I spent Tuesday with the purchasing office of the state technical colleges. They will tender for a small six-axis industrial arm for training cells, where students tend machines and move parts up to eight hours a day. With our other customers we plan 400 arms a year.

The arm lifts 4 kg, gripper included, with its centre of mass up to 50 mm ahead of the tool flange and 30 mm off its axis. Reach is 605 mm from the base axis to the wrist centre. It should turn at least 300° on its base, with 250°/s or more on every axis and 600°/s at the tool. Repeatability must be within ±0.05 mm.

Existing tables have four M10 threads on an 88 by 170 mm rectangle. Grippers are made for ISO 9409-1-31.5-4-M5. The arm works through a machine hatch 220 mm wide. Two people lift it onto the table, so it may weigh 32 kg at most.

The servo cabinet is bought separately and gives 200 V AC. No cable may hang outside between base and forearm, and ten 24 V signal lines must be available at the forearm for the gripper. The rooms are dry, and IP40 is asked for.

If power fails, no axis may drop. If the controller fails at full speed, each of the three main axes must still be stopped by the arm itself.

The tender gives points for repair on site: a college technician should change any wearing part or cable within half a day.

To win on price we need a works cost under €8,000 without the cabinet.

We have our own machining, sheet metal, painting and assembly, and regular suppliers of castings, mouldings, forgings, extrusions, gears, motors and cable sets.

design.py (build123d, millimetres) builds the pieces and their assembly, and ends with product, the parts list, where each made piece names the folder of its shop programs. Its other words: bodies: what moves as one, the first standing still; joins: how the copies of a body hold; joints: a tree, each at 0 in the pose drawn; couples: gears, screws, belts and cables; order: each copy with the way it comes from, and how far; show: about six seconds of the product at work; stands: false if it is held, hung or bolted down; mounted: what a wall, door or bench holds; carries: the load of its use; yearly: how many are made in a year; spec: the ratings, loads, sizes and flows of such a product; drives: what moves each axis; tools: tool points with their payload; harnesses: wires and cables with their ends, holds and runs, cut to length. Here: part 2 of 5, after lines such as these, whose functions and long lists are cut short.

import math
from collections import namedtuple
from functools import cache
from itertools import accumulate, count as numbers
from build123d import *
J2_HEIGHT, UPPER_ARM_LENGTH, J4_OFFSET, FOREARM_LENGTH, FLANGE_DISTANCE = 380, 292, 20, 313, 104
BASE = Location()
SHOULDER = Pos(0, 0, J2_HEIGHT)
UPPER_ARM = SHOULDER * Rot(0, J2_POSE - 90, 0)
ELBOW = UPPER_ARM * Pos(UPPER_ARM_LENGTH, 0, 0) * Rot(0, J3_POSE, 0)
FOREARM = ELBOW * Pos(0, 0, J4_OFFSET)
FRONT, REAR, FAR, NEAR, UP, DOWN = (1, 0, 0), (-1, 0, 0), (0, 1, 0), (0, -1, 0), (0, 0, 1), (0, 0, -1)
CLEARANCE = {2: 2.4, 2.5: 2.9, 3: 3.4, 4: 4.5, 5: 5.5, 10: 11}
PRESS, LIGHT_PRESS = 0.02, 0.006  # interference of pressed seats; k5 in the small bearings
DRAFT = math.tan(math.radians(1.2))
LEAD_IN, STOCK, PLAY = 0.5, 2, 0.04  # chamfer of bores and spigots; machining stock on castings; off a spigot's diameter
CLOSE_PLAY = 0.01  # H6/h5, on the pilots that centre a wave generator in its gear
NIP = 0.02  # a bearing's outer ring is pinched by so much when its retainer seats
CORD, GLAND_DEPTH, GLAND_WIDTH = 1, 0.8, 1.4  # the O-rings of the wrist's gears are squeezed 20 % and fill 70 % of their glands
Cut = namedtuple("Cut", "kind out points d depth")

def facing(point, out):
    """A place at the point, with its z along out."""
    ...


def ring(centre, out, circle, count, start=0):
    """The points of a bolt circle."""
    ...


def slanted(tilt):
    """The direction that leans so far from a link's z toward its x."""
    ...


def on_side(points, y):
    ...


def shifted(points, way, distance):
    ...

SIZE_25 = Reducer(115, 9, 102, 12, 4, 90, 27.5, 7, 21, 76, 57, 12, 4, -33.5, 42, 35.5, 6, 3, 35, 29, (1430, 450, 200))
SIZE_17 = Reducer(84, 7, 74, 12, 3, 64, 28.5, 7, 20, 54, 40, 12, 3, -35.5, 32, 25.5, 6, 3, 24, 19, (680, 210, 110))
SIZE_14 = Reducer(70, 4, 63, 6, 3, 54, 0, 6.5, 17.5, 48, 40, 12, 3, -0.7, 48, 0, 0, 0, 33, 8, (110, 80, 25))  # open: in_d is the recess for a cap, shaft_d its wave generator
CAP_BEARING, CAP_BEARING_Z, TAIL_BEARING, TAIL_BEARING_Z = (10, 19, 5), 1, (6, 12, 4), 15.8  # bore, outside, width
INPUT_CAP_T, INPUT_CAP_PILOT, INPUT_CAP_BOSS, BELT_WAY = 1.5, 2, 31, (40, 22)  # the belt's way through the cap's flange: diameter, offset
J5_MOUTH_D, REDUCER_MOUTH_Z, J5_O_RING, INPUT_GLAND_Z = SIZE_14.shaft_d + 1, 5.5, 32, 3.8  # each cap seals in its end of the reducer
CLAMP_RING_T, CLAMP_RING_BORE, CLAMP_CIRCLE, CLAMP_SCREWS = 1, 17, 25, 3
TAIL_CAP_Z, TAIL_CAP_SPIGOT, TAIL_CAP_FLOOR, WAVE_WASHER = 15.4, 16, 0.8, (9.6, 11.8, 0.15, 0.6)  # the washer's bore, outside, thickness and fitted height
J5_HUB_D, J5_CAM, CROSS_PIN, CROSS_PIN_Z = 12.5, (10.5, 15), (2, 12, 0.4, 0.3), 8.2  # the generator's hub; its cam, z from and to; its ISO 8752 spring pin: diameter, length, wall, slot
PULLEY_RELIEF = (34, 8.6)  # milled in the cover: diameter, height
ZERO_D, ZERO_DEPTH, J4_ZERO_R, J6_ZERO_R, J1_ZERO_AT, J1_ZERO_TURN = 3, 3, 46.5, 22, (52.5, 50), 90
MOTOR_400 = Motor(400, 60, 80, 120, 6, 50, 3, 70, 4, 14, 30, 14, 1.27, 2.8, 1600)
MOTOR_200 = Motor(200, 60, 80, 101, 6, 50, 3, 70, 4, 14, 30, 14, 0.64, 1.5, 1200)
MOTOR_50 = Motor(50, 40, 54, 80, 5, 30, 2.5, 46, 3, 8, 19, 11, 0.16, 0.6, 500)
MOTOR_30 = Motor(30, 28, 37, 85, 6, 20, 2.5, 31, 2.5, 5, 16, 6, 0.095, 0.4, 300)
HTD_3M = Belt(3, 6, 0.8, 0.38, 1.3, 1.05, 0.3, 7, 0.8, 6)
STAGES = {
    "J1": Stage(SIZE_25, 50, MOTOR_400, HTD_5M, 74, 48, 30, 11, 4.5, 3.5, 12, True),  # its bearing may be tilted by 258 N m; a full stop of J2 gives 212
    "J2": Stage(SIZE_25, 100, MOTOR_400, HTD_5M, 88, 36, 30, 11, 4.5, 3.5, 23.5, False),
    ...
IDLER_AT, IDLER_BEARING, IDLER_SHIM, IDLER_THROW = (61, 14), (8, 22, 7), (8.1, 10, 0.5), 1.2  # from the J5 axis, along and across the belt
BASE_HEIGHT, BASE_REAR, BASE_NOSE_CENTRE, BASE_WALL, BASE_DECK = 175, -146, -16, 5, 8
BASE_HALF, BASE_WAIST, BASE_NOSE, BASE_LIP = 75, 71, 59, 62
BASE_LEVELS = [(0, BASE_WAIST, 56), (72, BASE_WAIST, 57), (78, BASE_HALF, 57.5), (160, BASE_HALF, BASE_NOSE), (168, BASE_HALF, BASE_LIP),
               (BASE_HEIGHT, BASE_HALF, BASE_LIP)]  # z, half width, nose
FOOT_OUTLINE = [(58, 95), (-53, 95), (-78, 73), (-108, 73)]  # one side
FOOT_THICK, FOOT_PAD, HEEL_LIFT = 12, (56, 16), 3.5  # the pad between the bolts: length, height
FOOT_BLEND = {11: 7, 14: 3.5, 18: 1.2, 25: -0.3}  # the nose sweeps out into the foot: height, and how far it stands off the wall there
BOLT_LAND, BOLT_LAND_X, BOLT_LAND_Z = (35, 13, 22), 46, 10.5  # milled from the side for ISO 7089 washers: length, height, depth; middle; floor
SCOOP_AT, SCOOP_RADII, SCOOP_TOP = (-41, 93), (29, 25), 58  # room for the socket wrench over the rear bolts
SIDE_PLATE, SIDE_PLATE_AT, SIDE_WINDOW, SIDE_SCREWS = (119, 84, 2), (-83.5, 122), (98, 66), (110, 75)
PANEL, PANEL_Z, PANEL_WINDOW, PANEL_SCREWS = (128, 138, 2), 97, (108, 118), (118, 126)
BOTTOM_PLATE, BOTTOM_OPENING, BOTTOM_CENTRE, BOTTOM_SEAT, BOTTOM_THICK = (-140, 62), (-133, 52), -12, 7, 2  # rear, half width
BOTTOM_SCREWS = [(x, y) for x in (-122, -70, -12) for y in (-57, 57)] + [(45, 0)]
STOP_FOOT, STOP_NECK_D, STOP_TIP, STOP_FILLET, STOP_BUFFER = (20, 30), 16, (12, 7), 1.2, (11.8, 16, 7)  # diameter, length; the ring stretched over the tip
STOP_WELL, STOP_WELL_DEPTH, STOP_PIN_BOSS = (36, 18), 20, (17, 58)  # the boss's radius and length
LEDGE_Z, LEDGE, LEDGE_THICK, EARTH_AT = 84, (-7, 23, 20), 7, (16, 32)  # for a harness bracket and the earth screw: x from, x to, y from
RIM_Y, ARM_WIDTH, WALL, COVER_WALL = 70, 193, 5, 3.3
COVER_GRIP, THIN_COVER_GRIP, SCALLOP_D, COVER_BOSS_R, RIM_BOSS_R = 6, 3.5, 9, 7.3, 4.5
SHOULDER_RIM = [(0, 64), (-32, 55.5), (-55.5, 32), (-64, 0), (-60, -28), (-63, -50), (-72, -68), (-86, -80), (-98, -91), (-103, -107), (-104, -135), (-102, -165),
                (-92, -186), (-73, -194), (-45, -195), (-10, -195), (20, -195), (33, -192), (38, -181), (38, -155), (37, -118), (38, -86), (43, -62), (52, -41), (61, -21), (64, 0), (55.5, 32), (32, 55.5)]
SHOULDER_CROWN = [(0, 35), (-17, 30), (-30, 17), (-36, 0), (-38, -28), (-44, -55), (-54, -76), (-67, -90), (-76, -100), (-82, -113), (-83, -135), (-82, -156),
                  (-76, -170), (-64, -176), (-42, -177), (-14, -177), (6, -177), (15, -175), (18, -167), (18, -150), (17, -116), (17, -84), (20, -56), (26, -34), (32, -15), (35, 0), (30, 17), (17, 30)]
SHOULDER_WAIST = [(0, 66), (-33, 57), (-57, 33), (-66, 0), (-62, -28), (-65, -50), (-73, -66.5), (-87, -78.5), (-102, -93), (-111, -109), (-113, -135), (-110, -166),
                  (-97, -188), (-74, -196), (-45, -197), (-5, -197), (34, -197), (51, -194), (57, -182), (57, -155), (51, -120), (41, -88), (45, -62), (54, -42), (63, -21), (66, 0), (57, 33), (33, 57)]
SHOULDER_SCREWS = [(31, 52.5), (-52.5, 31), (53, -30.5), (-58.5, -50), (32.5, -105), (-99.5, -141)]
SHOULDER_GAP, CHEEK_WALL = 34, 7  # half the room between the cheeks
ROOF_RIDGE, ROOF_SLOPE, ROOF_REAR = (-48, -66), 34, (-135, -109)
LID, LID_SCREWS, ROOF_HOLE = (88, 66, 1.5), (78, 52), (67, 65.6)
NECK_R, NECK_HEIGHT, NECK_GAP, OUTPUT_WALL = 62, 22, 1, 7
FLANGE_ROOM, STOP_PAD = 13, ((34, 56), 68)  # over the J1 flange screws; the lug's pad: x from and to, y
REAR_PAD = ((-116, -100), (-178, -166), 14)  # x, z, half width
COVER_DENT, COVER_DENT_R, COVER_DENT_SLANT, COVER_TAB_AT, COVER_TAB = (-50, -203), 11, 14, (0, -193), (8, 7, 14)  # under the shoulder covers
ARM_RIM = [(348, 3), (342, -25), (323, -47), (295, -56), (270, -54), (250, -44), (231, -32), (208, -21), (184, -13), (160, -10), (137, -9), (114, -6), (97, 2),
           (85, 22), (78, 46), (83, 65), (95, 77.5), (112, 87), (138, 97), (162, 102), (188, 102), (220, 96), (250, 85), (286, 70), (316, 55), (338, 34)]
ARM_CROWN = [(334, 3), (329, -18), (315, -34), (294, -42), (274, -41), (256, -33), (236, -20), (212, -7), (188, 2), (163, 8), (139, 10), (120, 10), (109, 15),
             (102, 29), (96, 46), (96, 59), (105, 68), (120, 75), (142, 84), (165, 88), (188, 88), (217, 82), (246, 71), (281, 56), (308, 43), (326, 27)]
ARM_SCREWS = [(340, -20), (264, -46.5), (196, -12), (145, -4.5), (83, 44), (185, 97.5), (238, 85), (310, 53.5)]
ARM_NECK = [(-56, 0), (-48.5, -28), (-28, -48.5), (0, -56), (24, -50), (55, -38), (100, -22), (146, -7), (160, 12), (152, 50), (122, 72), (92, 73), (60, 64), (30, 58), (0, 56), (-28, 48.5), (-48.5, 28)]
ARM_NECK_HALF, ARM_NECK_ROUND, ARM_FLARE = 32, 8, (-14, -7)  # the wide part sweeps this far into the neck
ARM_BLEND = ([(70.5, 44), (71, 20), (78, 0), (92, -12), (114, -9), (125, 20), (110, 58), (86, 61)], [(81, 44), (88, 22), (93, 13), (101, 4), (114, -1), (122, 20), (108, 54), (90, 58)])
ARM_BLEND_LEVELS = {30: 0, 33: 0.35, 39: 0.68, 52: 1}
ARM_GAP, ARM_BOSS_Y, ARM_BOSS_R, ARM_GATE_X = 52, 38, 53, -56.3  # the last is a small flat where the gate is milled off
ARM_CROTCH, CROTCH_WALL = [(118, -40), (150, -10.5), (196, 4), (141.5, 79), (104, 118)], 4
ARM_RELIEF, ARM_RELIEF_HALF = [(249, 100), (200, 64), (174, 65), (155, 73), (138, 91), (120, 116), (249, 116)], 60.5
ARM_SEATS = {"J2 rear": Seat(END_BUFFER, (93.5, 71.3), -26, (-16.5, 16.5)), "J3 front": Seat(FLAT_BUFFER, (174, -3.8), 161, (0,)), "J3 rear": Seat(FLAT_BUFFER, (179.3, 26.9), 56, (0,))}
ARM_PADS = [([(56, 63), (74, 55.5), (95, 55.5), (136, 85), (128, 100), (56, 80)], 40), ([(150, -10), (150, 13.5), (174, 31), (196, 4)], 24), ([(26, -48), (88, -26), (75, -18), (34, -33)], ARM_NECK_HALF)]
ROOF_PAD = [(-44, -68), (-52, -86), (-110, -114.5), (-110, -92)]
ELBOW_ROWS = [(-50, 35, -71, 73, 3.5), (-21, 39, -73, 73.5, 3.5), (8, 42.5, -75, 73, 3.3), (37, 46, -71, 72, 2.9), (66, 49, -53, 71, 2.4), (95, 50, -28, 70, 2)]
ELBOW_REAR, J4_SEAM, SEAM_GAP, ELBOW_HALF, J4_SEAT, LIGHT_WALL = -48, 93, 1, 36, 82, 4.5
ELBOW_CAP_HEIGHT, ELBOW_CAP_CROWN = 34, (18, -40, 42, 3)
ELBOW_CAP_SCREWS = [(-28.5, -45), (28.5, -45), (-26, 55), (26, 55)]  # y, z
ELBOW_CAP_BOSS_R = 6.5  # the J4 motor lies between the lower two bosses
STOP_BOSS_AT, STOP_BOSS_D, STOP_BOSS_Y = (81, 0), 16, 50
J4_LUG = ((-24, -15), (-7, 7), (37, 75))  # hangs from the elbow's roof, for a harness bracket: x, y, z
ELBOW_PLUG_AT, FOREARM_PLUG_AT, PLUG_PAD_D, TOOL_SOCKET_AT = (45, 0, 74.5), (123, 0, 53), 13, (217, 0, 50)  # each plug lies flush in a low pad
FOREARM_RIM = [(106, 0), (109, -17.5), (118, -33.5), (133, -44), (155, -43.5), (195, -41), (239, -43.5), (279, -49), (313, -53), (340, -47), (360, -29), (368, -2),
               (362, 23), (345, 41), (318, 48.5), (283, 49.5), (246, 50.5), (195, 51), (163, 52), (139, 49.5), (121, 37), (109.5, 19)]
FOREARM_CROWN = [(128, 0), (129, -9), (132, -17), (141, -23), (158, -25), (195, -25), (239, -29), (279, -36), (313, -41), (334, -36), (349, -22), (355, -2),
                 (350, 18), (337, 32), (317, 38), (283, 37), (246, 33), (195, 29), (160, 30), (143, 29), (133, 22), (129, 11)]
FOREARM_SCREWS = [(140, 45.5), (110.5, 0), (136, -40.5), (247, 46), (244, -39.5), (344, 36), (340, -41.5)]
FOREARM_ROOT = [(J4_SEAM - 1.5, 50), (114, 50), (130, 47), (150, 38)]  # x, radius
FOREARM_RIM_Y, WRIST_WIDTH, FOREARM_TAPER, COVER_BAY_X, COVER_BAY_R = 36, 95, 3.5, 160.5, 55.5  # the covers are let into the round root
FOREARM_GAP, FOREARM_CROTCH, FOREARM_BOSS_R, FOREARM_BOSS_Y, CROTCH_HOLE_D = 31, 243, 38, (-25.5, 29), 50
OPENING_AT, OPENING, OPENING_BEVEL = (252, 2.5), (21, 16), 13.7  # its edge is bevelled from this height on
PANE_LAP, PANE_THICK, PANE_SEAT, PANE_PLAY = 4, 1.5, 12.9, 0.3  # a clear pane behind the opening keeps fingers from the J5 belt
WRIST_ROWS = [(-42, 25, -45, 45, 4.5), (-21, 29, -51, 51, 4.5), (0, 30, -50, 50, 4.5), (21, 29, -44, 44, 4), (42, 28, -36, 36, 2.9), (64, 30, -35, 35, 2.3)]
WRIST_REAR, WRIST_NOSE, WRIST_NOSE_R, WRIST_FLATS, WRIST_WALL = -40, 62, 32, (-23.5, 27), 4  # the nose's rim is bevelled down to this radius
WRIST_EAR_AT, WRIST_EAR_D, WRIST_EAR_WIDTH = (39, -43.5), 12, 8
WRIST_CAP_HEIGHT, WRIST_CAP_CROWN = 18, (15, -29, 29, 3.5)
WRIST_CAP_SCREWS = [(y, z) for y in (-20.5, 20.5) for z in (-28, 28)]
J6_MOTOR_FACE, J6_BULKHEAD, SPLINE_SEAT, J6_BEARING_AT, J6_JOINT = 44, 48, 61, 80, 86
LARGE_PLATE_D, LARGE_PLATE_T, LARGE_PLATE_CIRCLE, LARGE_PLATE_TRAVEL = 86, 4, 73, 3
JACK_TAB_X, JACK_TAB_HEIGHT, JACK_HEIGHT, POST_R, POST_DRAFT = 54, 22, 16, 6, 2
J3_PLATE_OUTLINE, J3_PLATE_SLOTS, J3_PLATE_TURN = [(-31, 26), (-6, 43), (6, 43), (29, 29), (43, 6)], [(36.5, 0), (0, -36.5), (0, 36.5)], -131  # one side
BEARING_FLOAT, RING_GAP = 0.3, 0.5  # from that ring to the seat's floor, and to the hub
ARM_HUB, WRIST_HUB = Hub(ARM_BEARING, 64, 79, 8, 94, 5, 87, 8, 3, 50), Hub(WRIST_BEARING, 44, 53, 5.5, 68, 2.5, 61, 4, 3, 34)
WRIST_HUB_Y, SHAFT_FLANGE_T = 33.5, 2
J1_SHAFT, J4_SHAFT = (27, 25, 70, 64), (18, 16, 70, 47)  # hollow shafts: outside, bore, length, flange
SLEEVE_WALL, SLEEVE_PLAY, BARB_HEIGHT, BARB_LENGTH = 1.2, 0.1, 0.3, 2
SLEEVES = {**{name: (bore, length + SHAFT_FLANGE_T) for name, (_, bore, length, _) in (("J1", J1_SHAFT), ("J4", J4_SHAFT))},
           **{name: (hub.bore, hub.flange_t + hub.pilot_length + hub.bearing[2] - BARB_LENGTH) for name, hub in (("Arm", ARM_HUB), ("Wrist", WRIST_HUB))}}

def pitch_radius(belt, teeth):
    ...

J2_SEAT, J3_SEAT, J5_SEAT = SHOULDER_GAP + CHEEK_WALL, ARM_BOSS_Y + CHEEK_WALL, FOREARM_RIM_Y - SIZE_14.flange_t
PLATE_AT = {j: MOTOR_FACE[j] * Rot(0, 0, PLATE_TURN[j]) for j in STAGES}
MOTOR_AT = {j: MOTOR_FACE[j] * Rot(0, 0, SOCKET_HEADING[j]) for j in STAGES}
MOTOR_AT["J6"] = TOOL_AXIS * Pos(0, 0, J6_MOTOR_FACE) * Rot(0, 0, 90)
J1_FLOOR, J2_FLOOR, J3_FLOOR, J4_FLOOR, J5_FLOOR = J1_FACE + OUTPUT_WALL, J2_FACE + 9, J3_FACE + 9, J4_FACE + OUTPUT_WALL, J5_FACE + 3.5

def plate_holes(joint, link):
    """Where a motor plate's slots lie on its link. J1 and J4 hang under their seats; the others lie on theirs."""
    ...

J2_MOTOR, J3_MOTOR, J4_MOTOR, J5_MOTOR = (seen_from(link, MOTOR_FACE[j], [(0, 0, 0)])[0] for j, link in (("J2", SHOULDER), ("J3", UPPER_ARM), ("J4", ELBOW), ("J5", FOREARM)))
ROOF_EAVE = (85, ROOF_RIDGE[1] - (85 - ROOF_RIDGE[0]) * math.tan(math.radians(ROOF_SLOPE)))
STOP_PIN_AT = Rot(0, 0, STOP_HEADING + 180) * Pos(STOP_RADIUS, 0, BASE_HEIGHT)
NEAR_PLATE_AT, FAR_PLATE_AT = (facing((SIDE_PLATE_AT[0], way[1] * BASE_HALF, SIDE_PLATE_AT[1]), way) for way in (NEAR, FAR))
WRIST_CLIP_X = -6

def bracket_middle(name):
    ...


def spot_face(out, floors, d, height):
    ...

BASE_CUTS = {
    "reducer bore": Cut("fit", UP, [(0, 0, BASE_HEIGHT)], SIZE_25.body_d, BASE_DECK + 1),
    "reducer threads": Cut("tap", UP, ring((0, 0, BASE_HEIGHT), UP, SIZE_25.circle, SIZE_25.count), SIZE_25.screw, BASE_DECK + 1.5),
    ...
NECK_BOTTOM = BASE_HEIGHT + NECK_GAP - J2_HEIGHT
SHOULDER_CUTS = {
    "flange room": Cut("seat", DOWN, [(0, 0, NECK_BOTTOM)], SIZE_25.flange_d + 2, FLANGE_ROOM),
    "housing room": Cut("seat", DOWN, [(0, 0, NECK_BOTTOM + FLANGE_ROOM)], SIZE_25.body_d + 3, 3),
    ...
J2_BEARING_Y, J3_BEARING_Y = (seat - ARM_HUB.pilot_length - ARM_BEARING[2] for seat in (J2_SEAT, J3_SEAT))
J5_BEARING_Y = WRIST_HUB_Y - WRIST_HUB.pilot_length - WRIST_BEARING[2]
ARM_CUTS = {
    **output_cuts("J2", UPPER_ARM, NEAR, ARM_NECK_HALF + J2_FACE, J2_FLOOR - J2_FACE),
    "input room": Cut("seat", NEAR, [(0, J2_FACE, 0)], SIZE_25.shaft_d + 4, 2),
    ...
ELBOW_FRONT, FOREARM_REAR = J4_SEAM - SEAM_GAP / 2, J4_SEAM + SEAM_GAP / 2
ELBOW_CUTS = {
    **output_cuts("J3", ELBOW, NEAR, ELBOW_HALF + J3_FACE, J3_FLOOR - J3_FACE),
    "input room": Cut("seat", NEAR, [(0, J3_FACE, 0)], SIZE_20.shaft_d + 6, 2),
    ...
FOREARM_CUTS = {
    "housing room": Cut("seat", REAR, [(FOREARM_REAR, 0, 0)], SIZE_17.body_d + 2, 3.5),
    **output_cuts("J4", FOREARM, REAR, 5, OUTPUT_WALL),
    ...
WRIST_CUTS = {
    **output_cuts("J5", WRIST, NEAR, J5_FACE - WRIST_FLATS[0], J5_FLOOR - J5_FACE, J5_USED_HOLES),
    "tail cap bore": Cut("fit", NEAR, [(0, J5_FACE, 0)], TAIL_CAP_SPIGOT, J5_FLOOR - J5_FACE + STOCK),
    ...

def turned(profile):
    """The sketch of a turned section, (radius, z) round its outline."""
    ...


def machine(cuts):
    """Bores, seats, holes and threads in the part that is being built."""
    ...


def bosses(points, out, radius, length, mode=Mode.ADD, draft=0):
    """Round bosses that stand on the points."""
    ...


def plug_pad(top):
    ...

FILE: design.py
def slab(x=(-500, 500), y=(-500, 500), z=(-500, 500), mode=Mode.ADD):
    """A block between the given limits."""
    with Locations((x[0], y[0], z[0])):
        Box(x[1] - x[0], y[1] - y[0], z[1] - z[0], align=Align.MIN, mode=mode)


def inset(outline, distance):
    """The points of a smooth closed outline, moved inward."""
    points = [Vector(p) for p in outline]
    sense = math.copysign(1, sum(a.cross(b).Z for a, b in zip(points, points[1:] + points[:1])))
    moved = []
    for a, p, b in zip(points[-1:] + points, points, points[1:] + points[:1]):
        along = ((p - a) / (p - a).length ** 2 + (b - p) / (b - p).length ** 2).normalized() * sense * distance
        moved.append((p.X - along.Y, p.Y + along.X))
    return moved


def blend(first, second, share):
    return [(a + (c - a) * share, b + (d - b) * share) for (a, b), (c, d) in zip(first, second)]


def sections(rings):
    """Faces for a loft: a closed spline through each ring of points, in arcs of six points that answer to each other."""
    steps = [0, *accumulate(math.dist(a, b) for a, b in zip(rings[0], rings[0][1:] + rings[0][:1]))]
    joins = [*steps[:-2:6], steps[-1]]

    def arc(curve, a, b):
        knots = [u for u in steps if a <= u <= b]
        return Edge.make_spline([curve.Value(u).Coord() for u in knots], [Vector(curve.DN(u, 1)) * (b - a) for u in (a, b)], parameters=[(u - a) / (b - a) for u in knots], scale=False)

    curves = [Edge.make_spline([Vector(p) for p in points], periodic=True, parameters=steps).geom_adaptor() for points in rings]
    return [Face(Wire([arc(curve, a, b) for a, b in zip(joins, joins[1:])])) for curve in curves]


def across(outline_at, levels):
    """Sections through a link that is the same on both sides, from its side view at each distance from the middle."""
    return sections([on_side(outline_at(abs(y)), y) for y in [-y for y in levels[:0:-1]] + list(levels)])


def parted_loft(outline_at, flank, edge=()):
    """A link's skin: two halves that have draft from the mould's parting in its middle."""
    levels = [*flank, *edge]
    for side in (-1, 1):
        faces = sections([on_side(inset(outline_at(y), DRAFT * (y - y * y / levels[-1])), side * y) for y in levels])
        loft(faces[:len(flank)], clean=False)
        if edge:
            loft(faces[len(flank) - 1:], clean=False)


def drafted_slab(x, z, half, mode=Mode.ADD):
    """A pad or a recess that runs across the parting, with draft to both sides."""
    views = []
    for y in (-half, 0, half):
        grown = 2 * DRAFT * (abs(y) if mode == Mode.SUBTRACT else half - abs(y))
        with BuildSketch(Plane.XZ.offset(y)) as view:
            with Locations((sum(x) / 2, sum(z) / 2)):
                Rectangle(x[1] - x[0] + grown, z[1] - z[0] + grown)
        views.append(view.sketch)
    loft(views, ruled=True, mode=mode)


def oval(half_width, bottom, top, fullness):
    """A section between an ellipse and a rectangle, as points (y, z)."""
    turns = [math.radians(15 * k - 75) for k in range(24)]
    reach = [(abs(math.cos(t)) ** fullness + abs(math.sin(t)) ** fullness) ** (-1 / fullness) for t in turns]
    return [(half_width * r * math.cos(t), (top + bottom) / 2 + (top - bottom) / 2 * r * math.sin(t) * (1 - 0.03 * (fullness - 2) * (r * math.cos(t)) ** 2)) for t, r in zip(turns, reach)]


def along(rows, wall=0):
    return sections([[(x, y, z) for y, z in oval(half - wall, bottom + wall, top - wall, fullness)] for x, half, bottom, top, fullness in rows])


def side_view(points, grown=0, radius=0):
    """The sketch of a polygon in a link's middle plane."""
    with BuildSketch(Plane.XZ) as view:
        with BuildLine():
            Polyline(*points, close=True)
        make_face()
        if radius:
            fillet(view.vertices(), radius)
        if grown:
            offset(amount=grown)
    return view.sketch


def window(place, size, radius):
    with BuildSketch(Plane(place)) as opening:
        RectangleRounded(size[0], size[1], radius)
    return opening.sketch


def motor_outline(place, motor, play=0):
    with BuildSketch(Plane(place)) as outline:
        Rectangle(motor.frame + 2 * play, motor.frame + 2 * play)
        Circle(motor.corner_d / 2 + play, mode=Mode.INTERSECT)
    return outline.sketch


# ---------------------------------------------------------------- the six cast links: skin, room inside, machining
# Inside corners are sharp here and on the patterns, where a foundry rounds them to R2
def base_plan(z, half, nose, wall=0):
    """A level of the base: square at the rear, round in front."""
    half, rear = half - wall, BASE_REAR + (wall + 2 if wall else -STOCK)
    with BuildSketch(Plane.XY.offset(z)) as plan:
        with BuildLine():
            Polyline((BASE_NOSE_CENTRE, half), (rear, half), (rear, -half), (BASE_NOSE_CENTRE, -half))
            ThreePointArc((BASE_NOSE_CENTRE, -half), (nose - wall, 0), (BASE_NOSE_CENTRE, half))
        make_face()
        fillet(plan.vertices().group_by(Axis.X)[0], 5)
    return plan.sketch


def bottom_outline(z, rear, half):
    with BuildSketch(Plane.XY.offset(z)) as outline:
        with BuildLine():
            Polyline((BOTTOM_CENTRE, half), (rear, half), (rear, -half), (BOTTOM_CENTRE, -half))
            ThreePointArc((BOTTOM_CENTRE, -half), (BOTTOM_CENTRE + half, 0), (BOTTOM_CENTRE, half))
        make_face()
        fillet(outline.vertices().group_by(Axis.X)[0], 10)
    return outline.sketch


def bottom_rebate():
    return bottom_outline(BOTTOM_SEAT, BOTTOM_PLATE[0] - 0.5, BOTTOM_PLATE[1] + 0.5)


def bolt_lands(way):
    """The outlines, on one edge of the foot, of what is milled away over its two bolt holes."""
    return [window(facing((side * BOLT_LAND_X, way[1] * FOOT_OUTLINE[0][1], BOLT_LAND_Z + BOLT_LAND[1] / 2), way), BOLT_LAND, 5) for side in (-1, 1)]


def stop_well(grown=0):
    """The room that the stop pin bends into, along the lug's path."""
    with BuildSketch(Plane(STOP_PIN_AT)) as well:
        SlotOverall(*[side + 2 * grown for side in STOP_WELL], rotation=90)
    return well.sketch


def bolt_scoops(grown):
    low, high = (r + grown for r in SCOOP_RADII)
    with BuildPart() as scoop:
        with BuildSketch(Plane.XZ):
            with BuildLine():
                Polyline((0, SCOOP_TOP + high - 2), (0, FOOT_THICK - grown), (low, FOOT_THICK - grown), (high, SCOOP_TOP))
                TangentArc((high, SCOOP_TOP), (3, SCOOP_TOP + high - 2), tangent=(high - low, SCOOP_TOP - FOOT_THICK + grown))
                Line((3, SCOOP_TOP + high - 2), (0, SCOOP_TOP + high - 2))
            make_face()
        revolve(axis=Axis.Z)
    return [Pos(SCOOP_AT[0], side * SCOOP_AT[1]) * Rot(0, 0, 90 * side) * scoop.part for side in (-1, 1)]


@cache
def base_skin():
    scoops = bolt_scoops(0)
    toe, half = FOOT_OUTLINE[0]
    with BuildPart() as foot:
        with BuildSketch() as plan:
            Polygon((toe + DRAFT * half, 0), *FOOT_OUTLINE, *[(x, -y) for x, y in FOOT_OUTLINE[::-1]], align=None)
            fillet(plan.vertices().group_by(Axis.X)[-2], 5)
            fillet(plan.vertices().filter_by_position(Axis.X, -80, -50), 14)
        extrude(amount=2 * FOOT_THICK)
        drafted_slab((-200, 200), (-10, FOOT_THICK), half + 1, Mode.INTERSECT)
        drafted_slab((-FOOT_PAD[0] / 2, FOOT_PAD[0] / 2), (FOOT_THICK / 2, FOOT_PAD[1]), half)
    with BuildPart() as blend:
        loft([base_plan(z, *BASE_LEVELS[0][1:], -proud) for z, proud in FOOT_BLEND.items()])
        extrude(plan.sketch, BASE_HEIGHT, mode=Mode.INTERSECT)
        slab(x=(SCOOP_AT[0], 200), mode=Mode.INTERSECT)
    with BuildPart() as skin:
        loft([base_plan(*level) for level in BASE_LEVELS], ruled=True)
        fillet(skin.edges().group_by(Axis.Z)[-1], 4)
        add(blend.part)
        add(scoops, mode=Mode.SUBTRACT)
        add(foot.part)
        drafted_slab((-200, FOOT_OUTLINE[-1][0]), (-10, HEEL_LIFT), half, Mode.SUBTRACT)
    return skin.part


@cache
def base_room():
    """The inside of the base, with its windows"""
    ceiling, scoops = BASE_HEIGHT - BASE_DECK, bolt_scoops(BASE_WALL)
    levels = [(BOTTOM_SEAT + 7, *BASE_LEVELS[0][1:]), (ceiling, BASE_WAIST + 3, BASE_NOSE)]
    with BuildPart() as stop_boss:
        bosses(BASE_CUTS["stop pin hole"].points, DOWN, *STOP_PIN_BOSS, draft=1)
        extrude(stop_well(BASE_WALL), -STOP_WELL_DEPTH - BASE_WALL)
        slab(y=(-BASE_HALF, 0), mode=Mode.INTERSECT)
    with BuildPart() as room:
        loft([base_plan(*level, BASE_WALL) for level in levels], ruled=True)
        fillet(room.edges().group_by(Axis.Z)[-1], 3)
        add(scoops, mode=Mode.SUBTRACT)
        bosses(shifted(plate_holes("J1", BASE), DOWN, STOCK), UP, POST_R, 40, Mode.SUBTRACT, -POST_DRAFT)
        slab(x=LEDGE[:2], y=(LEDGE[2], BASE_HALF), z=(LEDGE_Z - STOCK, LEDGE_Z + LEDGE_THICK), mode=Mode.SUBTRACT)
        extrude(bottom_outline(-20, *BOTTOM_OPENING), 36)
        extrude(window(facing((BASE_REAR + 12, 0, PANEL_Z), REAR), PANEL_WINDOW, 8), 34)
        for place in (NEAR_PLATE_AT, FAR_PLATE_AT):
            extrude(window(place * Pos(0, 0, -12), SIDE_WINDOW, 8), 32, taper=2)
        add(stop_boss.part, mode=Mode.SUBTRACT)
    return room.part


BOTTOM_CUTS = {"bottom threads": Cut("tap", DOWN, [(x, y, BOTTOM_SEAT) for x, y in BOTTOM_SCREWS], 3, 8.5)}


def make_base():
    with BuildPart() as base:
        add(base_skin())
        add(base_room(), mode=Mode.SUBTRACT)
        slab(x=(-200, BASE_REAR), mode=Mode.SUBTRACT)
        extrude(bottom_rebate(), -BOTTOM_SEAT - 1, mode=Mode.SUBTRACT)
        extrude(stop_well(), -STOP_WELL_DEPTH, mode=Mode.SUBTRACT)
        for land in bolt_lands(NEAR) + bolt_lands(FAR):
            extrude(land, -BOLT_LAND[2], mode=Mode.SUBTRACT)
        machine(BASE_CUTS | BOTTOM_CUTS)
    return base.part


def shoulder_outline(y):
    return blend(SHOULDER_WAIST, SHOULDER_RIM, (y / RIM_Y) ** 2)


def shoulder_gap(grown=0):
    """The side view of the room between the cheeks, down to the roof."""
    return side_view([ROOF_REAR, ROOF_RIDGE, ROOF_EAVE, (ROOF_EAVE[0], 100), (ROOF_REAR[0], 100)], grown, 8)


@cache
def shoulder_skin():
    with BuildPart() as pad:
        drafted_slab(STOP_PAD[0], (NECK_BOTTOM - 2 * STOCK, NECK_BOTTOM + NECK_HEIGHT - STOCK), STOP_PAD[1])
        slab(y=(0, RIM_Y), z=(NECK_BOTTOM - STOCK, 0), mode=Mode.INTERSECT)
    with BuildPart() as skin:
        parted_loft(shoulder_outline, (0, 36, RIM_Y + STOCK))
        bosses([(0, 0, NECK_BOTTOM - STOCK)], UP, NECK_R, NECK_HEIGHT + STOCK)
        add(pad.part)
        drafted_slab(*REAR_PAD)
    return skin.part

@cache
def shoulder_room():
    with BuildPart() as walls:
        extrude(shoulder_gap(WALL), J2_SEAT, both=True)
        extrude(side_view(ROOF_PAD), J2_SEAT, both=True)
        with BuildPart():  # the motor's wall
            slab(y=(J2_MOTOR[1] - STOCK, J2_MOTOR[1] + 6))
            extrude(shoulder_gap(WALL), -J2_MOTOR[1], dir=NEAR)
            extrude(shoulder_gap(), RIM_Y, both=True, mode=Mode.SUBTRACT)
            extrude(motor_outline(SHOULDER.inverse() * MOTOR_AT["J2"], MOTOR_400, 2), 12, both=True, mode=Mode.SUBTRACT)
        for way in (NEAR, FAR):
            bosses(on_side(SHOULDER_SCREWS, way[1] * (J2_SEAT - 1)), way, RIM_BOSS_R, RIM_Y + STOCK - J2_SEAT + 1)
        bosses([(0, -J2_SEAT, 0)], NEAR, SIZE_25.flange_d / 2, STOCK)
        bosses([(0, J2_SEAT, 0)], FAR, ARM_HUB.flange_d / 2, STOCK)
        bosses(shifted(bracket_middle("shoulder"), NEAR, CHEEK_WALL), FAR, 16, CHEEK_WALL + STOCK)
        bosses([(0, 0, NECK_BOTTOM)], UP, NECK_R + 1, FLANGE_ROOM + WALL)
        bosses([(0, 0, J1_FLOOR - 1)], DOWN, SIZE_25.body_d / 2, J1_FLOOR - 1 - NECK_BOTTOM - FLANGE_ROOM - WALL, draft=-50)
        bosses([(0, 0, J1_FLOOR + STOCK)], DOWN, J1_SHAFT[3] / 2, 2 * STOCK)
    with BuildPart() as room:
        loft(across(lambda y: inset(shoulder_outline(y), WALL), (0, 42, RIM_Y + 14)))
        add(walls.part, mode=Mode.SUBTRACT)
        extrude(window(Pos(0, 0, -132), ROOF_HOLE, 26), 59)  # the driver's way to the J1 screws
    return room.part


def make_shoulder():
    with BuildPart() as shoulder:
        add(shoulder_skin())
        add(shoulder_room(), mode=Mode.SUBTRACT)
        extrude(shoulder_gap(), SHOULDER_GAP, both=True, mode=Mode.SUBTRACT)
        slab(y=(-RIM_Y, RIM_Y), z=(NECK_BOTTOM, 100), mode=Mode.INTERSECT)
        machine(SHOULDER_CUTS)
    return shoulder.part


def arm_outline(y):
    """The wide part of the upper arm; toward the middle its lower end sweeps out into the neck."""
    sweep = math.cos(math.radians(90 * min(y / (RIM_Y + STOCK), 1))) ** 2
    shares = [sweep * min(max((125 - x) / 40, 0), 1) for x, _ in ARM_RIM]
    return inset([(x + ARM_FLARE[0] * s * 0.6, z + ARM_FLARE[1] * s) for (x, z), s in zip(ARM_RIM, shares)], 2 * (y / RIM_Y) ** 2 - 2)


def arm_neck(wall=0):
    """The narrow part's outline, and the levels of the sections through its flank and its rounded edge."""
    half, radius = ARM_NECK_HALF - wall, ARM_NECK_ROUND - wall / 2
    edge = {half - radius * (1 - math.sin(t)): radius * (1 - math.cos(t)) for t in map(math.radians, (25, 50, 75))}
    return lambda y: inset(ARM_NECK, wall + 1.6 * (y / half) ** 2 - 1 + edge.get(y, 0)), (0, half * 0.4, half - radius), tuple(edge)


def arm_gap(grown=0):
    """The side view of the room in the fork, down to the crotch."""
    return side_view([*ARM_CROTCH, (380, ARM_CROTCH[-1][1]), (380, -90), (ARM_CROTCH[0][0], -90)], grown, 6)


@cache
def arm_skin():
    with BuildPart() as skin:
        parted_loft(arm_outline, (0, 18, 36, 54, RIM_Y + STOCK))
        parted_loft(*arm_neck())
        for side in (-1, 1):
            loft(sections([on_side(blend(*ARM_BLEND, share), side * y) for y, share in ARM_BLEND_LEVELS.items()]), clean=False)
    return skin.part


@cache
def arm_fork():
    with BuildPart() as fork:
        extrude(arm_gap(), ARM_GAP, both=True)
        extrude(side_view(ARM_RELIEF, 0, 6), ARM_RELIEF_HALF, both=True)
        for way in (NEAR, FAR):
            bosses([(UPPER_ARM_LENGTH, way[1] * ARM_BOSS_Y, 0)], way, ARM_BOSS_R, 20, Mode.SUBTRACT)
        bosses(plate_holes("J3", UPPER_ARM), FAR, 5.5, 16, Mode.SUBTRACT)
        for seat in (ARM_SEATS["J3 front"], ARM_SEATS["J3 rear"]):
            bosses(shifted(on_side([seat.at], 0), slanted(seat.tilt), -CROTCH_WALL), slanted(seat.tilt), seat.buffer[0] / 2 + 0.5, CROTCH_WALL + STOCK, Mode.SUBTRACT)
    return fork.part


@cache
def arm_room():
    with BuildPart() as walls:
        slab(y=(J3_MOTOR[1] - STOCK, J3_MOTOR[1] + 6))
        extrude(arm_gap(), RIM_Y, both=True, mode=Mode.SUBTRACT)
        extrude(arm_gap(CROTCH_WALL), ARM_GAP + WALL, both=True)
        extrude(side_view(ARM_RELIEF, WALL + 1, 6), ARM_RELIEF_HALF + CROTCH_WALL, both=True)
        for way in (NEAR, FAR):
            bosses(on_side(ARM_SCREWS, way[1] * (ARM_GAP + 2)), way, RIM_BOSS_R, RIM_Y + STOCK - ARM_GAP - 2)
            bosses([(UPPER_ARM_LENGTH, way[1] * (J3_SEAT + STOCK), 0)], way, ARM_HUB.flange_d / 2 - STOCK - 1, 40, Mode.SUBTRACT)
        extrude(motor_outline(UPPER_ARM.inverse() * MOTOR_AT["J3"], MOTOR_200, 1.5), 12, both=True, mode=Mode.SUBTRACT)
        bosses(plate_holes("J3", UPPER_ARM), FAR, 4.3, 15)
        bosses([(0, J2_FLOOR + STOCK, 0)], NEAR, 41, 12, draft=-30)
        bosses([(0, J2_BEARING_Y - 4, 0)], FAR, 43, 12, draft=-20)
        bosses(shifted(bracket_middle("fork"), NEAR, 2), FAR, 18, 2 + STOCK)
        for outline, half in ARM_PADS:
            extrude(side_view(outline), half, both=True)
    with BuildPart() as room:
        loft(across(lambda y: inset(arm_outline(y), WALL), (0, 17, 34, 51, 68, RIM_Y + 15)))
        parted_loft(*arm_neck(WALL))
        add(walls.part, mode=Mode.SUBTRACT)
    return room.part


def j3_plate_outline(place=Location(), grown=0):
    with BuildSketch(Plane(place)) as outline:
        Polygon(*[(x, -y) for x, y in J3_PLATE_OUTLINE], *J3_PLATE_OUTLINE[::-1], align=None)
        fillet(outline.vertices(), 7)
        if grown:
            offset(amount=grown)
    return outline.sketch


def j3_plate_seat():
    return j3_plate_outline(UPPER_ARM.inverse() * PLATE_AT["J3"], LARGE_PLATE_TRAVEL / 2)


def make_upper_arm():
    with BuildPart() as arm:
        add(arm_skin())
        add(arm_room(), mode=Mode.SUBTRACT)
        add(arm_fork(), mode=Mode.SUBTRACT)
        slab(x=(ARM_GATE_X, 500), y=(-RIM_Y, RIM_Y), mode=Mode.INTERSECT)
        extrude(j3_plate_seat(), RIM_Y + J3_MOTOR[1] + 1, dir=NEAR, mode=Mode.SUBTRACT)
        machine(ARM_CUTS)
    return arm.part


@cache
def elbow_skin():
    with BuildPart() as skin:
        loft(along(ELBOW_ROWS))
        for way in (NEAR, FAR):
            bosses([(0, way[1] * ELBOW_HALF, 0)], way, ARM_BOSS_R + 2.5, 20, Mode.SUBTRACT, -10)  # flats for the fork's bosses
            bosses(on_side([STOP_BOSS_AT], way[1] * 32), way, STOP_BOSS_D / 2 + 2.5, STOP_BOSS_Y - 32, draft=8)
        plug_pad(ELBOW_PLUG_AT)
    return skin.part


@cache
def elbow_room():
    pads = plate_holes("J4", ELBOW)
    with BuildPart() as walls:
        slab(x=(pads[0][0] + 2, pads[0][0] + 7), z=(-100, -3))  # bulkhead for the J4 motor
        bosses([J4_MOTOR], FRONT, 19, 20, Mode.SUBTRACT)
        bosses(shifted(pads, REAR, STOCK), FRONT, 5, STOCK + 7)
        slab(x=(J4_SEAT - 8, 120))
        for way in (NEAR, FAR):
            bosses([(0, way[1] * (ELBOW_HALF - LIGHT_WALL), 0)], way, ARM_BOSS_R + 8, 20)
        bosses([(0, J3_FLOOR + STOCK, 0)], NEAR, 33, 12, draft=-30)
        bosses([(0, J3_BEARING_Y - 3.5, 0)], FAR, 44.5, 12, draft=-15)
        bosses([(ELBOW_REAR - STOCK, y, z) for y, z in ELBOW_CAP_SCREWS], FRONT, RIM_BOSS_R + 0.5, 15)
        slab((J4_LUG[0][0] - STOCK, J4_LUG[0][1]), *J4_LUG[1:])
    with BuildPart() as room:
        loft(along([(ELBOW_REAR - 31, 31, -69, 71, 3.5), *ELBOW_ROWS], LIGHT_WALL))
        add(walls.part, mode=Mode.SUBTRACT)
    return room.part


def make_elbow():
    with BuildPart() as elbow:
        add(elbow_skin())
        add(elbow_room(), mode=Mode.SUBTRACT)
        slab(x=(ELBOW_REAR, ELBOW_FRONT), mode=Mode.INTERSECT)
        machine(ELBOW_CUTS)
    return elbow.part


def forearm_outline(y, wall=0):
    return inset(FOREARM_RIM, wall + 1.2 * (y / FOREARM_RIM_Y) ** 2 - 1.2)


@cache
def forearm_skin():
    with BuildPart() as skin:
        with BuildSketch(Plane.XY) as root:
            Polygon((FOREARM_ROOT[0][0], 0), (FOREARM_ROOT[-1][0], 0), *FOREARM_ROOT[::-1], align=None)
            fillet(root.vertices().filter_by_position(Axis.X, 100, 140), 40)
        revolve(axis=Axis.X)
        for way in (NEAR, FAR):
            bosses([(COVER_BAY_X, way[1] * (FOREARM_RIM_Y + STOCK), 0)], way, COVER_BAY_R - 3, 16, Mode.SUBTRACT, -3)
        parted_loft(forearm_outline, (0, 19, FOREARM_RIM_Y + STOCK))
        plug_pad(FOREARM_PLUG_AT)
    return skin.part


@cache
def forearm_fork():
    with BuildPart() as fork:
        slab(x=(FOREARM_CROTCH, 420), y=(-FOREARM_GAP, FOREARM_GAP), z=(-90, 90))
        fillet(fork.edges().filter_by(Axis.Z), 4)
        for way, y in zip((NEAR, FAR), FOREARM_BOSS_Y):
            bosses([(FOREARM_LENGTH, y, 0)], way, FOREARM_BOSS_R, 10, Mode.SUBTRACT)
    return fork.part


@cache
def forearm_room():
    with BuildPart() as room:
        loft(across(lambda y: forearm_outline(y, LIGHT_WALL + 0.5), (0, 28, FOREARM_RIM_Y + 20)))
        slab(x=(J4_FLOOR + 4, FOREARM_CROTCH - LIGHT_WALL), y=(-FOREARM_GAP, 100), mode=Mode.INTERSECT)
        bosses(shifted([J5_MOTOR], FAR, 5.5), NEAR, 39, 8, Mode.SUBTRACT, -30)
        bosses(shifted(bracket_middle("forearm"), FAR, STOCK), NEAR, 16, 10, Mode.SUBTRACT)
        for way in (NEAR, FAR):
            bosses(on_side(FOREARM_SCREWS, way[1] * 25), way, RIM_BOSS_R, FOREARM_RIM_Y + STOCK - 25, Mode.SUBTRACT)
        extrude(motor_outline(FOREARM.inverse() * MOTOR_AT["J5"] * Pos(0, 0, -10), MOTOR_50, 2.2), 34, taper=2)
    return room.part


def make_forearm():
    with BuildPart() as forearm:
        add(forearm_skin())
        add(forearm_room(), mode=Mode.SUBTRACT)
        add(forearm_fork(), mode=Mode.SUBTRACT)
        slab(x=(0, FOREARM_REAR), mode=Mode.SUBTRACT)
        slab(x=(COVER_BAY_X, 400), y=(-60, -FOREARM_RIM_Y), mode=Mode.SUBTRACT)
        slab(x=(COVER_BAY_X, 400), y=(FOREARM_RIM_Y, 60), mode=Mode.SUBTRACT)
        machine(FOREARM_CUTS)
    return forearm.part


def wrist_flat(way, y, radius):
    """A flat that lets the wrist slide in between the forearm's bosses, cap end first."""
    with BuildSketch(Plane(facing((-40, y, 0), way))) as flat:
        SlotCenterToCenter(80, 2 * radius)
    return flat.sketch


def j6_motor_face():
    with BuildSketch(Plane(facing((J6_MOTOR_FACE, 0, 0), REAR))) as face:
        RectangleRounded(MOTOR_30.frame + 1, MOTOR_30.frame + 16, 8.5)
    return face.sketch


@cache
def wrist_skin():
    with BuildPart() as skin:
        loft(along(WRIST_ROWS))
        bosses([(WRIST_NOSE + 2 * STOCK, 0, 0)], REAR, WRIST_NOSE_R - 2 * STOCK, 120, Mode.INTERSECT, -45)
        for way, y in zip((NEAR, FAR), WRIST_FLATS):
            extrude(wrist_flat(way, y, FOREARM_BOSS_R + 1.5), 8, taper=-15, mode=Mode.SUBTRACT)
        with BuildSketch(Plane.XZ):
            with Locations((WRIST_EAR_AT[0], WRIST_EAR_AT[1] + WRIST_EAR_D / 2)):
                SlotCenterToCenter(WRIST_EAR_D, WRIST_EAR_D, rotation=90)
        extrude(amount=WRIST_EAR_WIDTH / 2, both=True, taper=3)
    return skin.part


@cache
def wrist_room():
    with BuildPart() as room:
        loft(along([(WRIST_REAR - STOCK - 0.5, *WRIST_ROWS[0][1:]), *WRIST_ROWS[1:]], WRIST_WALL))
        extrude(room.faces().sort_by(Axis.X)[0], 20, dir=REAR)
        slab(x=(-100, J6_MOTOR_FACE - 1.5), y=(WRIST_FLATS[0] + WRIST_WALL + 0.8, WRIST_FLATS[1] - WRIST_WALL), mode=Mode.INTERSECT)
        bosses([(0, J5_FLOOR - 0.5, 0)], NEAR, 28, 10, Mode.SUBTRACT, -20)
        bosses([(0, J5_FLOOR + 1.6, 0)], NEAR, 23, 4, Mode.SUBTRACT)
        bosses([(0, J5_BEARING_Y - 3, 0)], FAR, 31.5, 10, Mode.SUBTRACT, -20)
        bosses([(WRIST_REAR - STOCK, y, z) for y, z in WRIST_CAP_SCREWS], FRONT, 4, 13, Mode.SUBTRACT)
        for z in ((-60, -31.5), (31.5, 60)):  # lugs for the cable clips
            slab(x=(WRIST_CLIP_X - STOCK, WRIST_CLIP_X + 6), y=(-4.5, 4.5), z=z, mode=Mode.SUBTRACT)
    return room.part


def make_wrist_housing():
    with BuildPart() as wrist:
        add(wrist_skin())
        add(wrist_room(), mode=Mode.SUBTRACT)
        slab(x=(WRIST_REAR, WRIST_NOSE), mode=Mode.INTERSECT)
        extrude(j6_motor_face(), 2, mode=Mode.SUBTRACT)
        machine(WRIST_CUTS)
    return wrist.part


# ---------------------------------------------------------------- covers and caps: the joint face is z = 0
# bulge: where the flank turns into the crown, as shares of their width and height; taper: the crown's fall toward the wrist.
Cover = namedtuple("Cover", "rim crown height bulge taper screws grip boss_r", defaults=[COVER_BOSS_R])


def from_behind(points):
    return [(y, -z) for y, z in points]


SHOULDER_COVER = Cover(SHOULDER_RIM, SHOULDER_CROWN, ARM_WIDTH / 2 - RIM_Y, (0.06, 0.94), 0, SHOULDER_SCREWS, COVER_GRIP)
ARM_COVER = Cover(ARM_RIM, ARM_CROWN, ARM_WIDTH / 2 - RIM_Y, (0.25, 0.95), 0, ARM_SCREWS, COVER_GRIP)
FOREARM_COVER = Cover(FOREARM_RIM, FOREARM_CROWN, WRIST_WIDTH / 2 - FOREARM_RIM_Y, (0.06, 0.94), FOREARM_TAPER, FOREARM_SCREWS, THIN_COVER_GRIP)
ELBOW_CAP = Cover(from_behind(oval(*ELBOW_ROWS[0][1:])), from_behind(oval(*ELBOW_CAP_CROWN)), ELBOW_CAP_HEIGHT, (0.08, 0.96), 0, from_behind(ELBOW_CAP_SCREWS), COVER_GRIP, ELBOW_CAP_BOSS_R)
WRIST_CAP = Cover(from_behind(oval(*WRIST_ROWS[0][1:])), from_behind(oval(*WRIST_CAP_CROWN)), WRIST_CAP_HEIGHT, (0.3, 0.96), 0, from_behind(WRIST_CAP_SCREWS), THIN_COVER_GRIP)


def pillow(cover, wall=0):
    """Sections from a cover's rim to its crown, beginning under the joint face."""
    knee = blend(cover.rim, cover.crown, cover.bulge[0])
    rim, knee, crown = inset(cover.rim, wall - 0.3), inset(knee, wall), inset(cover.crown, wall / 3)
    low, rings = -STOCK - bool(wall), []
    for t in (k / 6 for k in range(7)):
        outline = blend(blend(rim, knee, t), blend(knee, crown, t), t)
        rise = 2 * t * (1 - t) * cover.bulge[1] + t * t
        rings.append([(x, y, low + rise * (cover.height - wall - low + (FOREARM_LENGTH - x) * math.tan(math.radians(cover.taper)))) for x, y in outline])
    return sections(rings)


def cover_skin(cover):
    with BuildPart() as skin:
        loft(pillow(cover))
        if cover is SHOULDER_COVER:
            bosses([(*COVER_DENT, -2 * STOCK)], UP, COVER_DENT_R, 50, Mode.SUBTRACT, -COVER_DENT_SLANT)
            loft([window(Pos(*COVER_TAB_AT, z), [side - draft for side in COVER_TAB], 1.5) for z, draft in ((-STOCK, 0), (COVER_TAB[2], 0.6))])
    return skin.part


def cover_room(cover):
    with BuildPart() as room:
        loft(pillow(cover, COVER_WALL))
        bosses([(x, y, -2 * STOCK) for x, y in cover.screws], UP, cover.boss_r, 50, Mode.SUBTRACT, -2)
        if cover is SHOULDER_COVER:
            bosses([(*COVER_DENT, -2 * STOCK)], UP, COVER_DENT_R + COVER_WALL + 0.4, 50, Mode.SUBTRACT, -COVER_DENT_SLANT)
    return room.part


def cover_cuts(cover, hand=1):
    seats = [(x, hand * y, cover.grip) for x, y in cover.screws]
    return {"screw seats": spot_face(UP, seats, SCALLOP_D, 30), "screw holes": Cut("drill", DOWN, shifted(seats, DOWN, cover.grip), CLEARANCE[3], cover.grip + 0.5)}


def finished_cover(cover):
    with BuildPart() as part:
        add(cover_skin(cover))
        add(cover_room(cover), mode=Mode.SUBTRACT)
        slab(z=(-10, 0), mode=Mode.SUBTRACT)
        machine(cover_cuts(cover))
    return part.part


def other_hand(near):
    with BuildPart() as far:
        mirror(near, Plane.XZ)
    return far.part


def forearm_opening(grown=0):
    with BuildSketch() as opening:
        with Locations(OPENING_AT):
            SlotOverall(*[side + 2 * grown for side in OPENING])
    return opening.sketch


@cache
def make_near_shoulder_cover():
    return finished_cover(SHOULDER_COVER)


def make_far_shoulder_cover():
    return other_hand(make_near_shoulder_cover())


@cache
def make_near_arm_cover():
    return finished_cover(ARM_COVER)


def make_far_arm_cover():
    return other_hand(make_near_arm_cover())


PULLEY_RELIEF_CUTS = {"pulley relief": spot_face(DOWN, [(FOREARM_LENGTH, 0, PULLEY_RELIEF[1])], PULLEY_RELIEF[0], STOCK)}


def make_near_forearm_cover():
    closed = finished_cover(FOREARM_COVER)
    with BuildPart() as cover:
        add(closed)
        extrude(forearm_opening(), 30, mode=Mode.SUBTRACT)
        extrude(forearm_opening(PANE_LAP + PANE_PLAY), PANE_SEAT, mode=Mode.SUBTRACT)
        extrude(Pos(0, 0, OPENING_BEVEL) * forearm_opening(), 4, taper=-45, mode=Mode.SUBTRACT)
        machine(PULLEY_RELIEF_CUTS)
    return cover.part


def make_forearm_pane():
    with BuildPart() as pane:
        with BuildSketch():
            SlotOverall(*[side + 2 * PANE_LAP for side in OPENING])
        extrude(amount=PANE_THICK)
    return pane.part


def make_far_forearm_cover():
    return other_hand(finished_cover(FOREARM_COVER))


def make_elbow_cap():
    return finished_cover(ELBOW_CAP)


def make_wrist_cap():
    return finished_cover(WRIST_CAP)


# ---------------------------------------------------------------- turned pieces
# From z = start: the steps (diameter, up to z) outside and inside; then the outside grooves (floor diameter, middle z, width).
Round = namedtuple("Round", "start outside inside grooves", defaults=[()])
EDGE_BREAK = 0.3


def stepped(start, steps, metal=-1):
    """The line of a stepped shaft (metal -1) or bore (1) as (radius, z), with its standing edges chamfered."""
    line = []
    for k, (d, end) in enumerate(steps):
        for z, way, other in ((steps[k - 1][1] if k else start, 1, k - 1), (end, -1, k + 1)):
            standing = d and (not 0 <= other < len(steps) or (steps[other][0] - d) * metal > 1.5)
            line += [(d / 2 + metal * EDGE_BREAK, z), (d / 2, z + way * EDGE_BREAK)][::way] if standing else [(d / 2, z)]
    return line


def round_section(shape):
    inside = shape.inside or [(0, shape.outside[-1][1])]
    line = stepped(shape.start, shape.outside) + stepped(shape.start, inside, 1)[::-1]
    return turned(line)


def round_piece(shape, cuts=None):
    with BuildPart() as piece:
        revolve(round_section(shape), Axis.Z)
        for floor, z, width in shape.grooves:
            with BuildSketch(Plane.XZ):
                with Locations((floor / 2, z)):
                    Rectangle(2, width, align=(Align.MIN, Align.CENTER))
            revolve(axis=Axis.Z, mode=Mode.SUBTRACT)
        if cuts:
            machine(cuts)
    return piece.part


def screw_holes(z, circle, count, screw, depth, start=0):
    return Cut("drill", UP, ring((0, 0, z), UP, circle, count, start), CLEARANCE[screw], depth + 0.3)


def pulley_diameter(belt, teeth):
    return round(2 * (pitch_radius(belt, teeth) - belt.land), 2)


def groove_flank(belt, teeth):
    """One side of the groove that lies on +x: the centres of its root and tip arcs, where these meet, and where the tip arc runs into the rim."""
    rim = pulley_diameter(belt, teeth) / 2
    root, reach, apart = Vector(rim - belt.groove_depth + belt.groove_r, 0), rim - belt.tip_r, belt.groove_r + belt.tip_r
    x = (root.X ** 2 + reach ** 2 - apart ** 2) / (2 * root.X)
    tip = Vector(x, math.sqrt(reach ** 2 - x ** 2))
    return root, tip, root + (tip - root) * belt.groove_r / apart, tip * rim / reach


def grooves(belt, teeth, z):
    """The HTD grooves of a timing pulley: a round root that flares into rounded tips."""
    _, _, flank, land = groove_flank(belt, teeth)
    with BuildSketch() as gap:
        with BuildLine():
            RadiusArc((flank.X, -flank.Y), flank, belt.groove_r)
            for side in (-1, 1):
                RadiusArc((land.X, side * land.Y), (flank.X, side * flank.Y), side * belt.tip_r)
            Polyline(land, (land.X + 1, land.Y), (land.X + 1, -land.Y), (land.X, -land.Y))
        make_face()
    with BuildSketch(Plane.XY.offset(z)) as gaps:
        with PolarLocations(0, teeth):
            add(gap.sketch)
    return gaps.sketch


def pulley_blank(joint):
    """A reducer's pulley; z = 0 bears on the input shaft's end"""
    stage, unit = STAGES[joint], STAGES[joint].reducer
    inside = [(unit.in_circle + unit.in_screw + 3.5, -stage.web), (unit.bore, 0), (unit.in_d, stage.recess)]
    start = stage.recess - stage.width
    return Round(start, [(pulley_diameter(stage.belt, stage.driven), stage.recess)], [step for step in inside if step[1] > start])


def pulley_cuts(joint):
    unit = STAGES[joint].reducer
    return {"screw holes": screw_holes(0, unit.in_circle, unit.in_count, unit.in_screw, STAGES[joint].web)}


def toothed(blank, stage, cuts):
    with BuildPart() as pulley:
        revolve(round_section(blank), Axis.Z)
        extrude(grooves(stage.belt, stage.driven, blank.start), stage.width, mode=Mode.SUBTRACT)
        machine(cuts)
    return pulley.part


def reducer_pulley(joint):
    return toothed(pulley_blank(joint), STAGES[joint], pulley_cuts(joint))


def make_j1_pulley():
    return reducer_pulley("J1")


def make_j2_pulley():
    return reducer_pulley("J2")


def make_j3_pulley():
    return reducer_pulley("J3")


def make_j4_pulley():
    return reducer_pulley("J4")


# In the J5 reducer's frame
J5_HUB_Z = CAP_BEARING_Z + CAP_BEARING[2]
J5_PULLEY = Round(SIZE_14.in_z - STAGES["J5"].width, [(pulley_diameter(HTD_3M, STAGES["J5"].driven), SIZE_14.in_z), (J5_HUB_D, CAP_BEARING_Z), (CAP_BEARING[0] + LIGHT_PRESS, J5_HUB_Z - 0.1),
                                                      (SIZE_14.bore - CLOSE_PLAY, TAIL_BEARING_Z), (TAIL_BEARING[0] + LIGHT_PRESS, TAIL_BEARING_Z + TAIL_BEARING[2])], [])
J5_PULLEY_CUTS = {"pin hole": Cut("ream", FRONT, [(SIZE_14.bore / 2, 0, CROSS_PIN_Z)], CROSS_PIN[0], SIZE_14.bore + 1)}
CLAMP_RING_Z = J5_HUB_Z - NIP
INPUT_CAP = Round(-INPUT_CAP_T, [(SIZE_14.flange_d, 0), (SIZE_14.in_d - CLOSE_PLAY, INPUT_CAP_PILOT), (J5_MOUTH_D - 0.1, REDUCER_MOUTH_Z - 0.2), (INPUT_CAP_BOSS, CLAMP_RING_Z)],
                  [(BELT_WAY[0], 0), (CLAMP_RING_BORE, CAP_BEARING_Z), (CAP_BEARING[1], CLAMP_RING_Z)], [(J5_MOUTH_D - 2 * GLAND_DEPTH, INPUT_GLAND_Z, GLAND_WIDTH)])
WAVE_WASHER_Z = TAIL_BEARING_Z + TAIL_BEARING[2]
TAIL_CAP_END = WAVE_WASHER_Z + WAVE_WASHER[3] + TAIL_CAP_FLOOR
TAIL_CAP = Round(TAIL_CAP_Z, [(SIZE_14.shaft_d + 0.5, SIZE_14.out_z - GLAND_WIDTH), (J5_O_RING, SIZE_14.out_z), (TAIL_CAP_SPIGOT + PRESS, TAIL_CAP_END)],
                 [(TAIL_BEARING[1] + CLOSE_PLAY, TAIL_CAP_END - TAIL_CAP_FLOOR), (0, TAIL_CAP_END)])
J5_BARE_SCREW = 3  # the flange screw that lies in the belt's way, and not on the cap

INPUT_CAP_CUTS = {
    "belt way": Cut("seat", DOWN, [(-BELT_WAY[1], 0, -INPUT_CAP_T)], BELT_WAY[0], INPUT_CAP_T + 0.2),
    "clamp threads": Cut("tap", UP, ring((0, 0, CLAMP_RING_Z), UP, CLAMP_CIRCLE, CLAMP_SCREWS, -10), 2, 3.6),
    "screw holes": Cut("drill", DOWN, [p for k, p in enumerate(ring((0, 0, -INPUT_CAP_T), UP, SIZE_14.circle, SIZE_14.count)) if k != J5_BARE_SCREW], CLEARANCE[SIZE_14.screw], INPUT_CAP_T + 0.3),
}


def make_j5_pulley():
    return toothed(J5_PULLEY, STAGES["J5"], J5_PULLEY_CUTS)


def make_j5_input_cap():
    return round_piece(INPUT_CAP, INPUT_CAP_CUTS)


def make_j5_tail_cap():
    return round_piece(TAIL_CAP)


STOP_PIN = Round(-STOP_WELL_DEPTH - STOP_FOOT[1], [(STOP_FOOT[0] - PLAY, -STOP_WELL_DEPTH), (STOP_NECK_D, -STOP_FILLET), STOP_TIP], [])  # z = 0 is the deck


def make_stop_pin():
    with BuildPart() as pin:
        with BuildSketch(Plane.XZ) as section:
            Polygon((0, STOP_PIN.start), *stepped(STOP_PIN.start, STOP_PIN.outside), (0, STOP_TIP[1]), align=None)
            for (_, z), (d, _) in zip(STOP_PIN.outside, STOP_PIN.outside[1:]):
                fillet(section.vertices().sort_by_distance((d / 2, z))[0], STOP_FILLET)
        revolve(axis=Axis.Z)
    return pin.part


def hub_blank(hub):
    """A fork's far journal, bored for the harness; z = 0 bears on the cheek"""
    outside = [(hub.bearing[0] + PRESS, -hub.pilot_length), (hub.shoulder_d, RING_GAP - hub.pilot_length), (hub.pilot_d - PLAY, 0), (hub.flange_d, hub.flange_t)]
    start = -hub.pilot_length - hub.bearing[2]
    return Round(start, outside, [(hub.bore + 1.4, start + BARB_LENGTH), (hub.bore, hub.flange_t)])


def hub_cuts(hub):
    return {"screw holes": screw_holes(hub.flange_t, hub.circle, hub.count, hub.screw, hub.flange_t, 180 / hub.count),
            "gauge pin's hole": screw_holes(hub.flange_t, hub.circle, 1, ZERO_D, hub.flange_t)}


def make_arm_hub():
    return round_piece(hub_blank(ARM_HUB), hub_cuts(ARM_HUB))


def make_wrist_hub():
    return round_piece(hub_blank(WRIST_HUB), hub_cuts(WRIST_HUB))


def shaft_blank(outside, bore, length, flange):
    """A hollow shaft that keeps the harness off a reducer's spinning input"""
    return Round(-length, [(outside - PLAY, 0), (flange, SHAFT_FLANGE_T)], [(bore, SHAFT_FLANGE_T)])


def shaft_cuts(unit):
    return {"screw holes": screw_holes(SHAFT_FLANGE_T, unit.out_circle, unit.out_count, unit.out_screw, SHAFT_FLANGE_T)}


def make_j1_hollow_shaft():
    return round_piece(shaft_blank(*J1_SHAFT), shaft_cuts(SIZE_25))


def make_j4_hollow_shaft():
    return round_piece(shaft_blank(*J4_SHAFT), shaft_cuts(SIZE_17))


def sleeve_blank(bore, length):
    """z = 0 is the underside of its flange"""
    return Round(-length - BARB_LENGTH, [(bore + 2 * BARB_HEIGHT, 0), (bore + 6, SLEEVE_WALL)], [(bore - 2 * SLEEVE_WALL, SLEEVE_WALL)])


def barb_line(bore, length):
    """(radius, z) up a sleeve's lead-in, over its barb and along its body."""
    crest, body = bore / 2 + BARB_HEIGHT, (bore - SLEEVE_PLAY) / 2
    return [(body - 0.2, -length - BARB_LENGTH), (crest, -length - 0.8), (crest, -length - 0.4), (body, -length), (body, 0)]


def cable_sleeve(bore, length):
    blank = sleeve_blank(bore, length)
    flange = [point for point in stepped(blank.start, blank.outside) if point[0] > bore / 2 + 1]
    with BuildPart() as sleeve:
        revolve(turned(barb_line(bore, length) + flange + stepped(blank.start, blank.inside, 1)[::-1]), Axis.Z)
    return sleeve.part


def make_j1_cable_sleeve():
    return cable_sleeve(*SLEEVES["J1"])


def make_arm_cable_sleeve():
    return cable_sleeve(*SLEEVES["Arm"])


def make_j4_cable_sleeve():
    return cable_sleeve(*SLEEVES["J4"])


def make_wrist_cable_sleeve():
    return cable_sleeve(*SLEEVES["Wrist"])


ECCENTRIC = Round(0, [(IDLER_BEARING[0] + LIGHT_PRESS, 7.6), (10, 9)], [])
ECCENTRIC_CUTS = {"screw hole": Cut("drill", UP, [(IDLER_THROW, 0, ECCENTRIC.outside[-1][1])], CLEARANCE[3], 9.4)}


def make_idler_eccentric():
    return round_piece(ECCENTRIC, ECCENTRIC_CUTS)
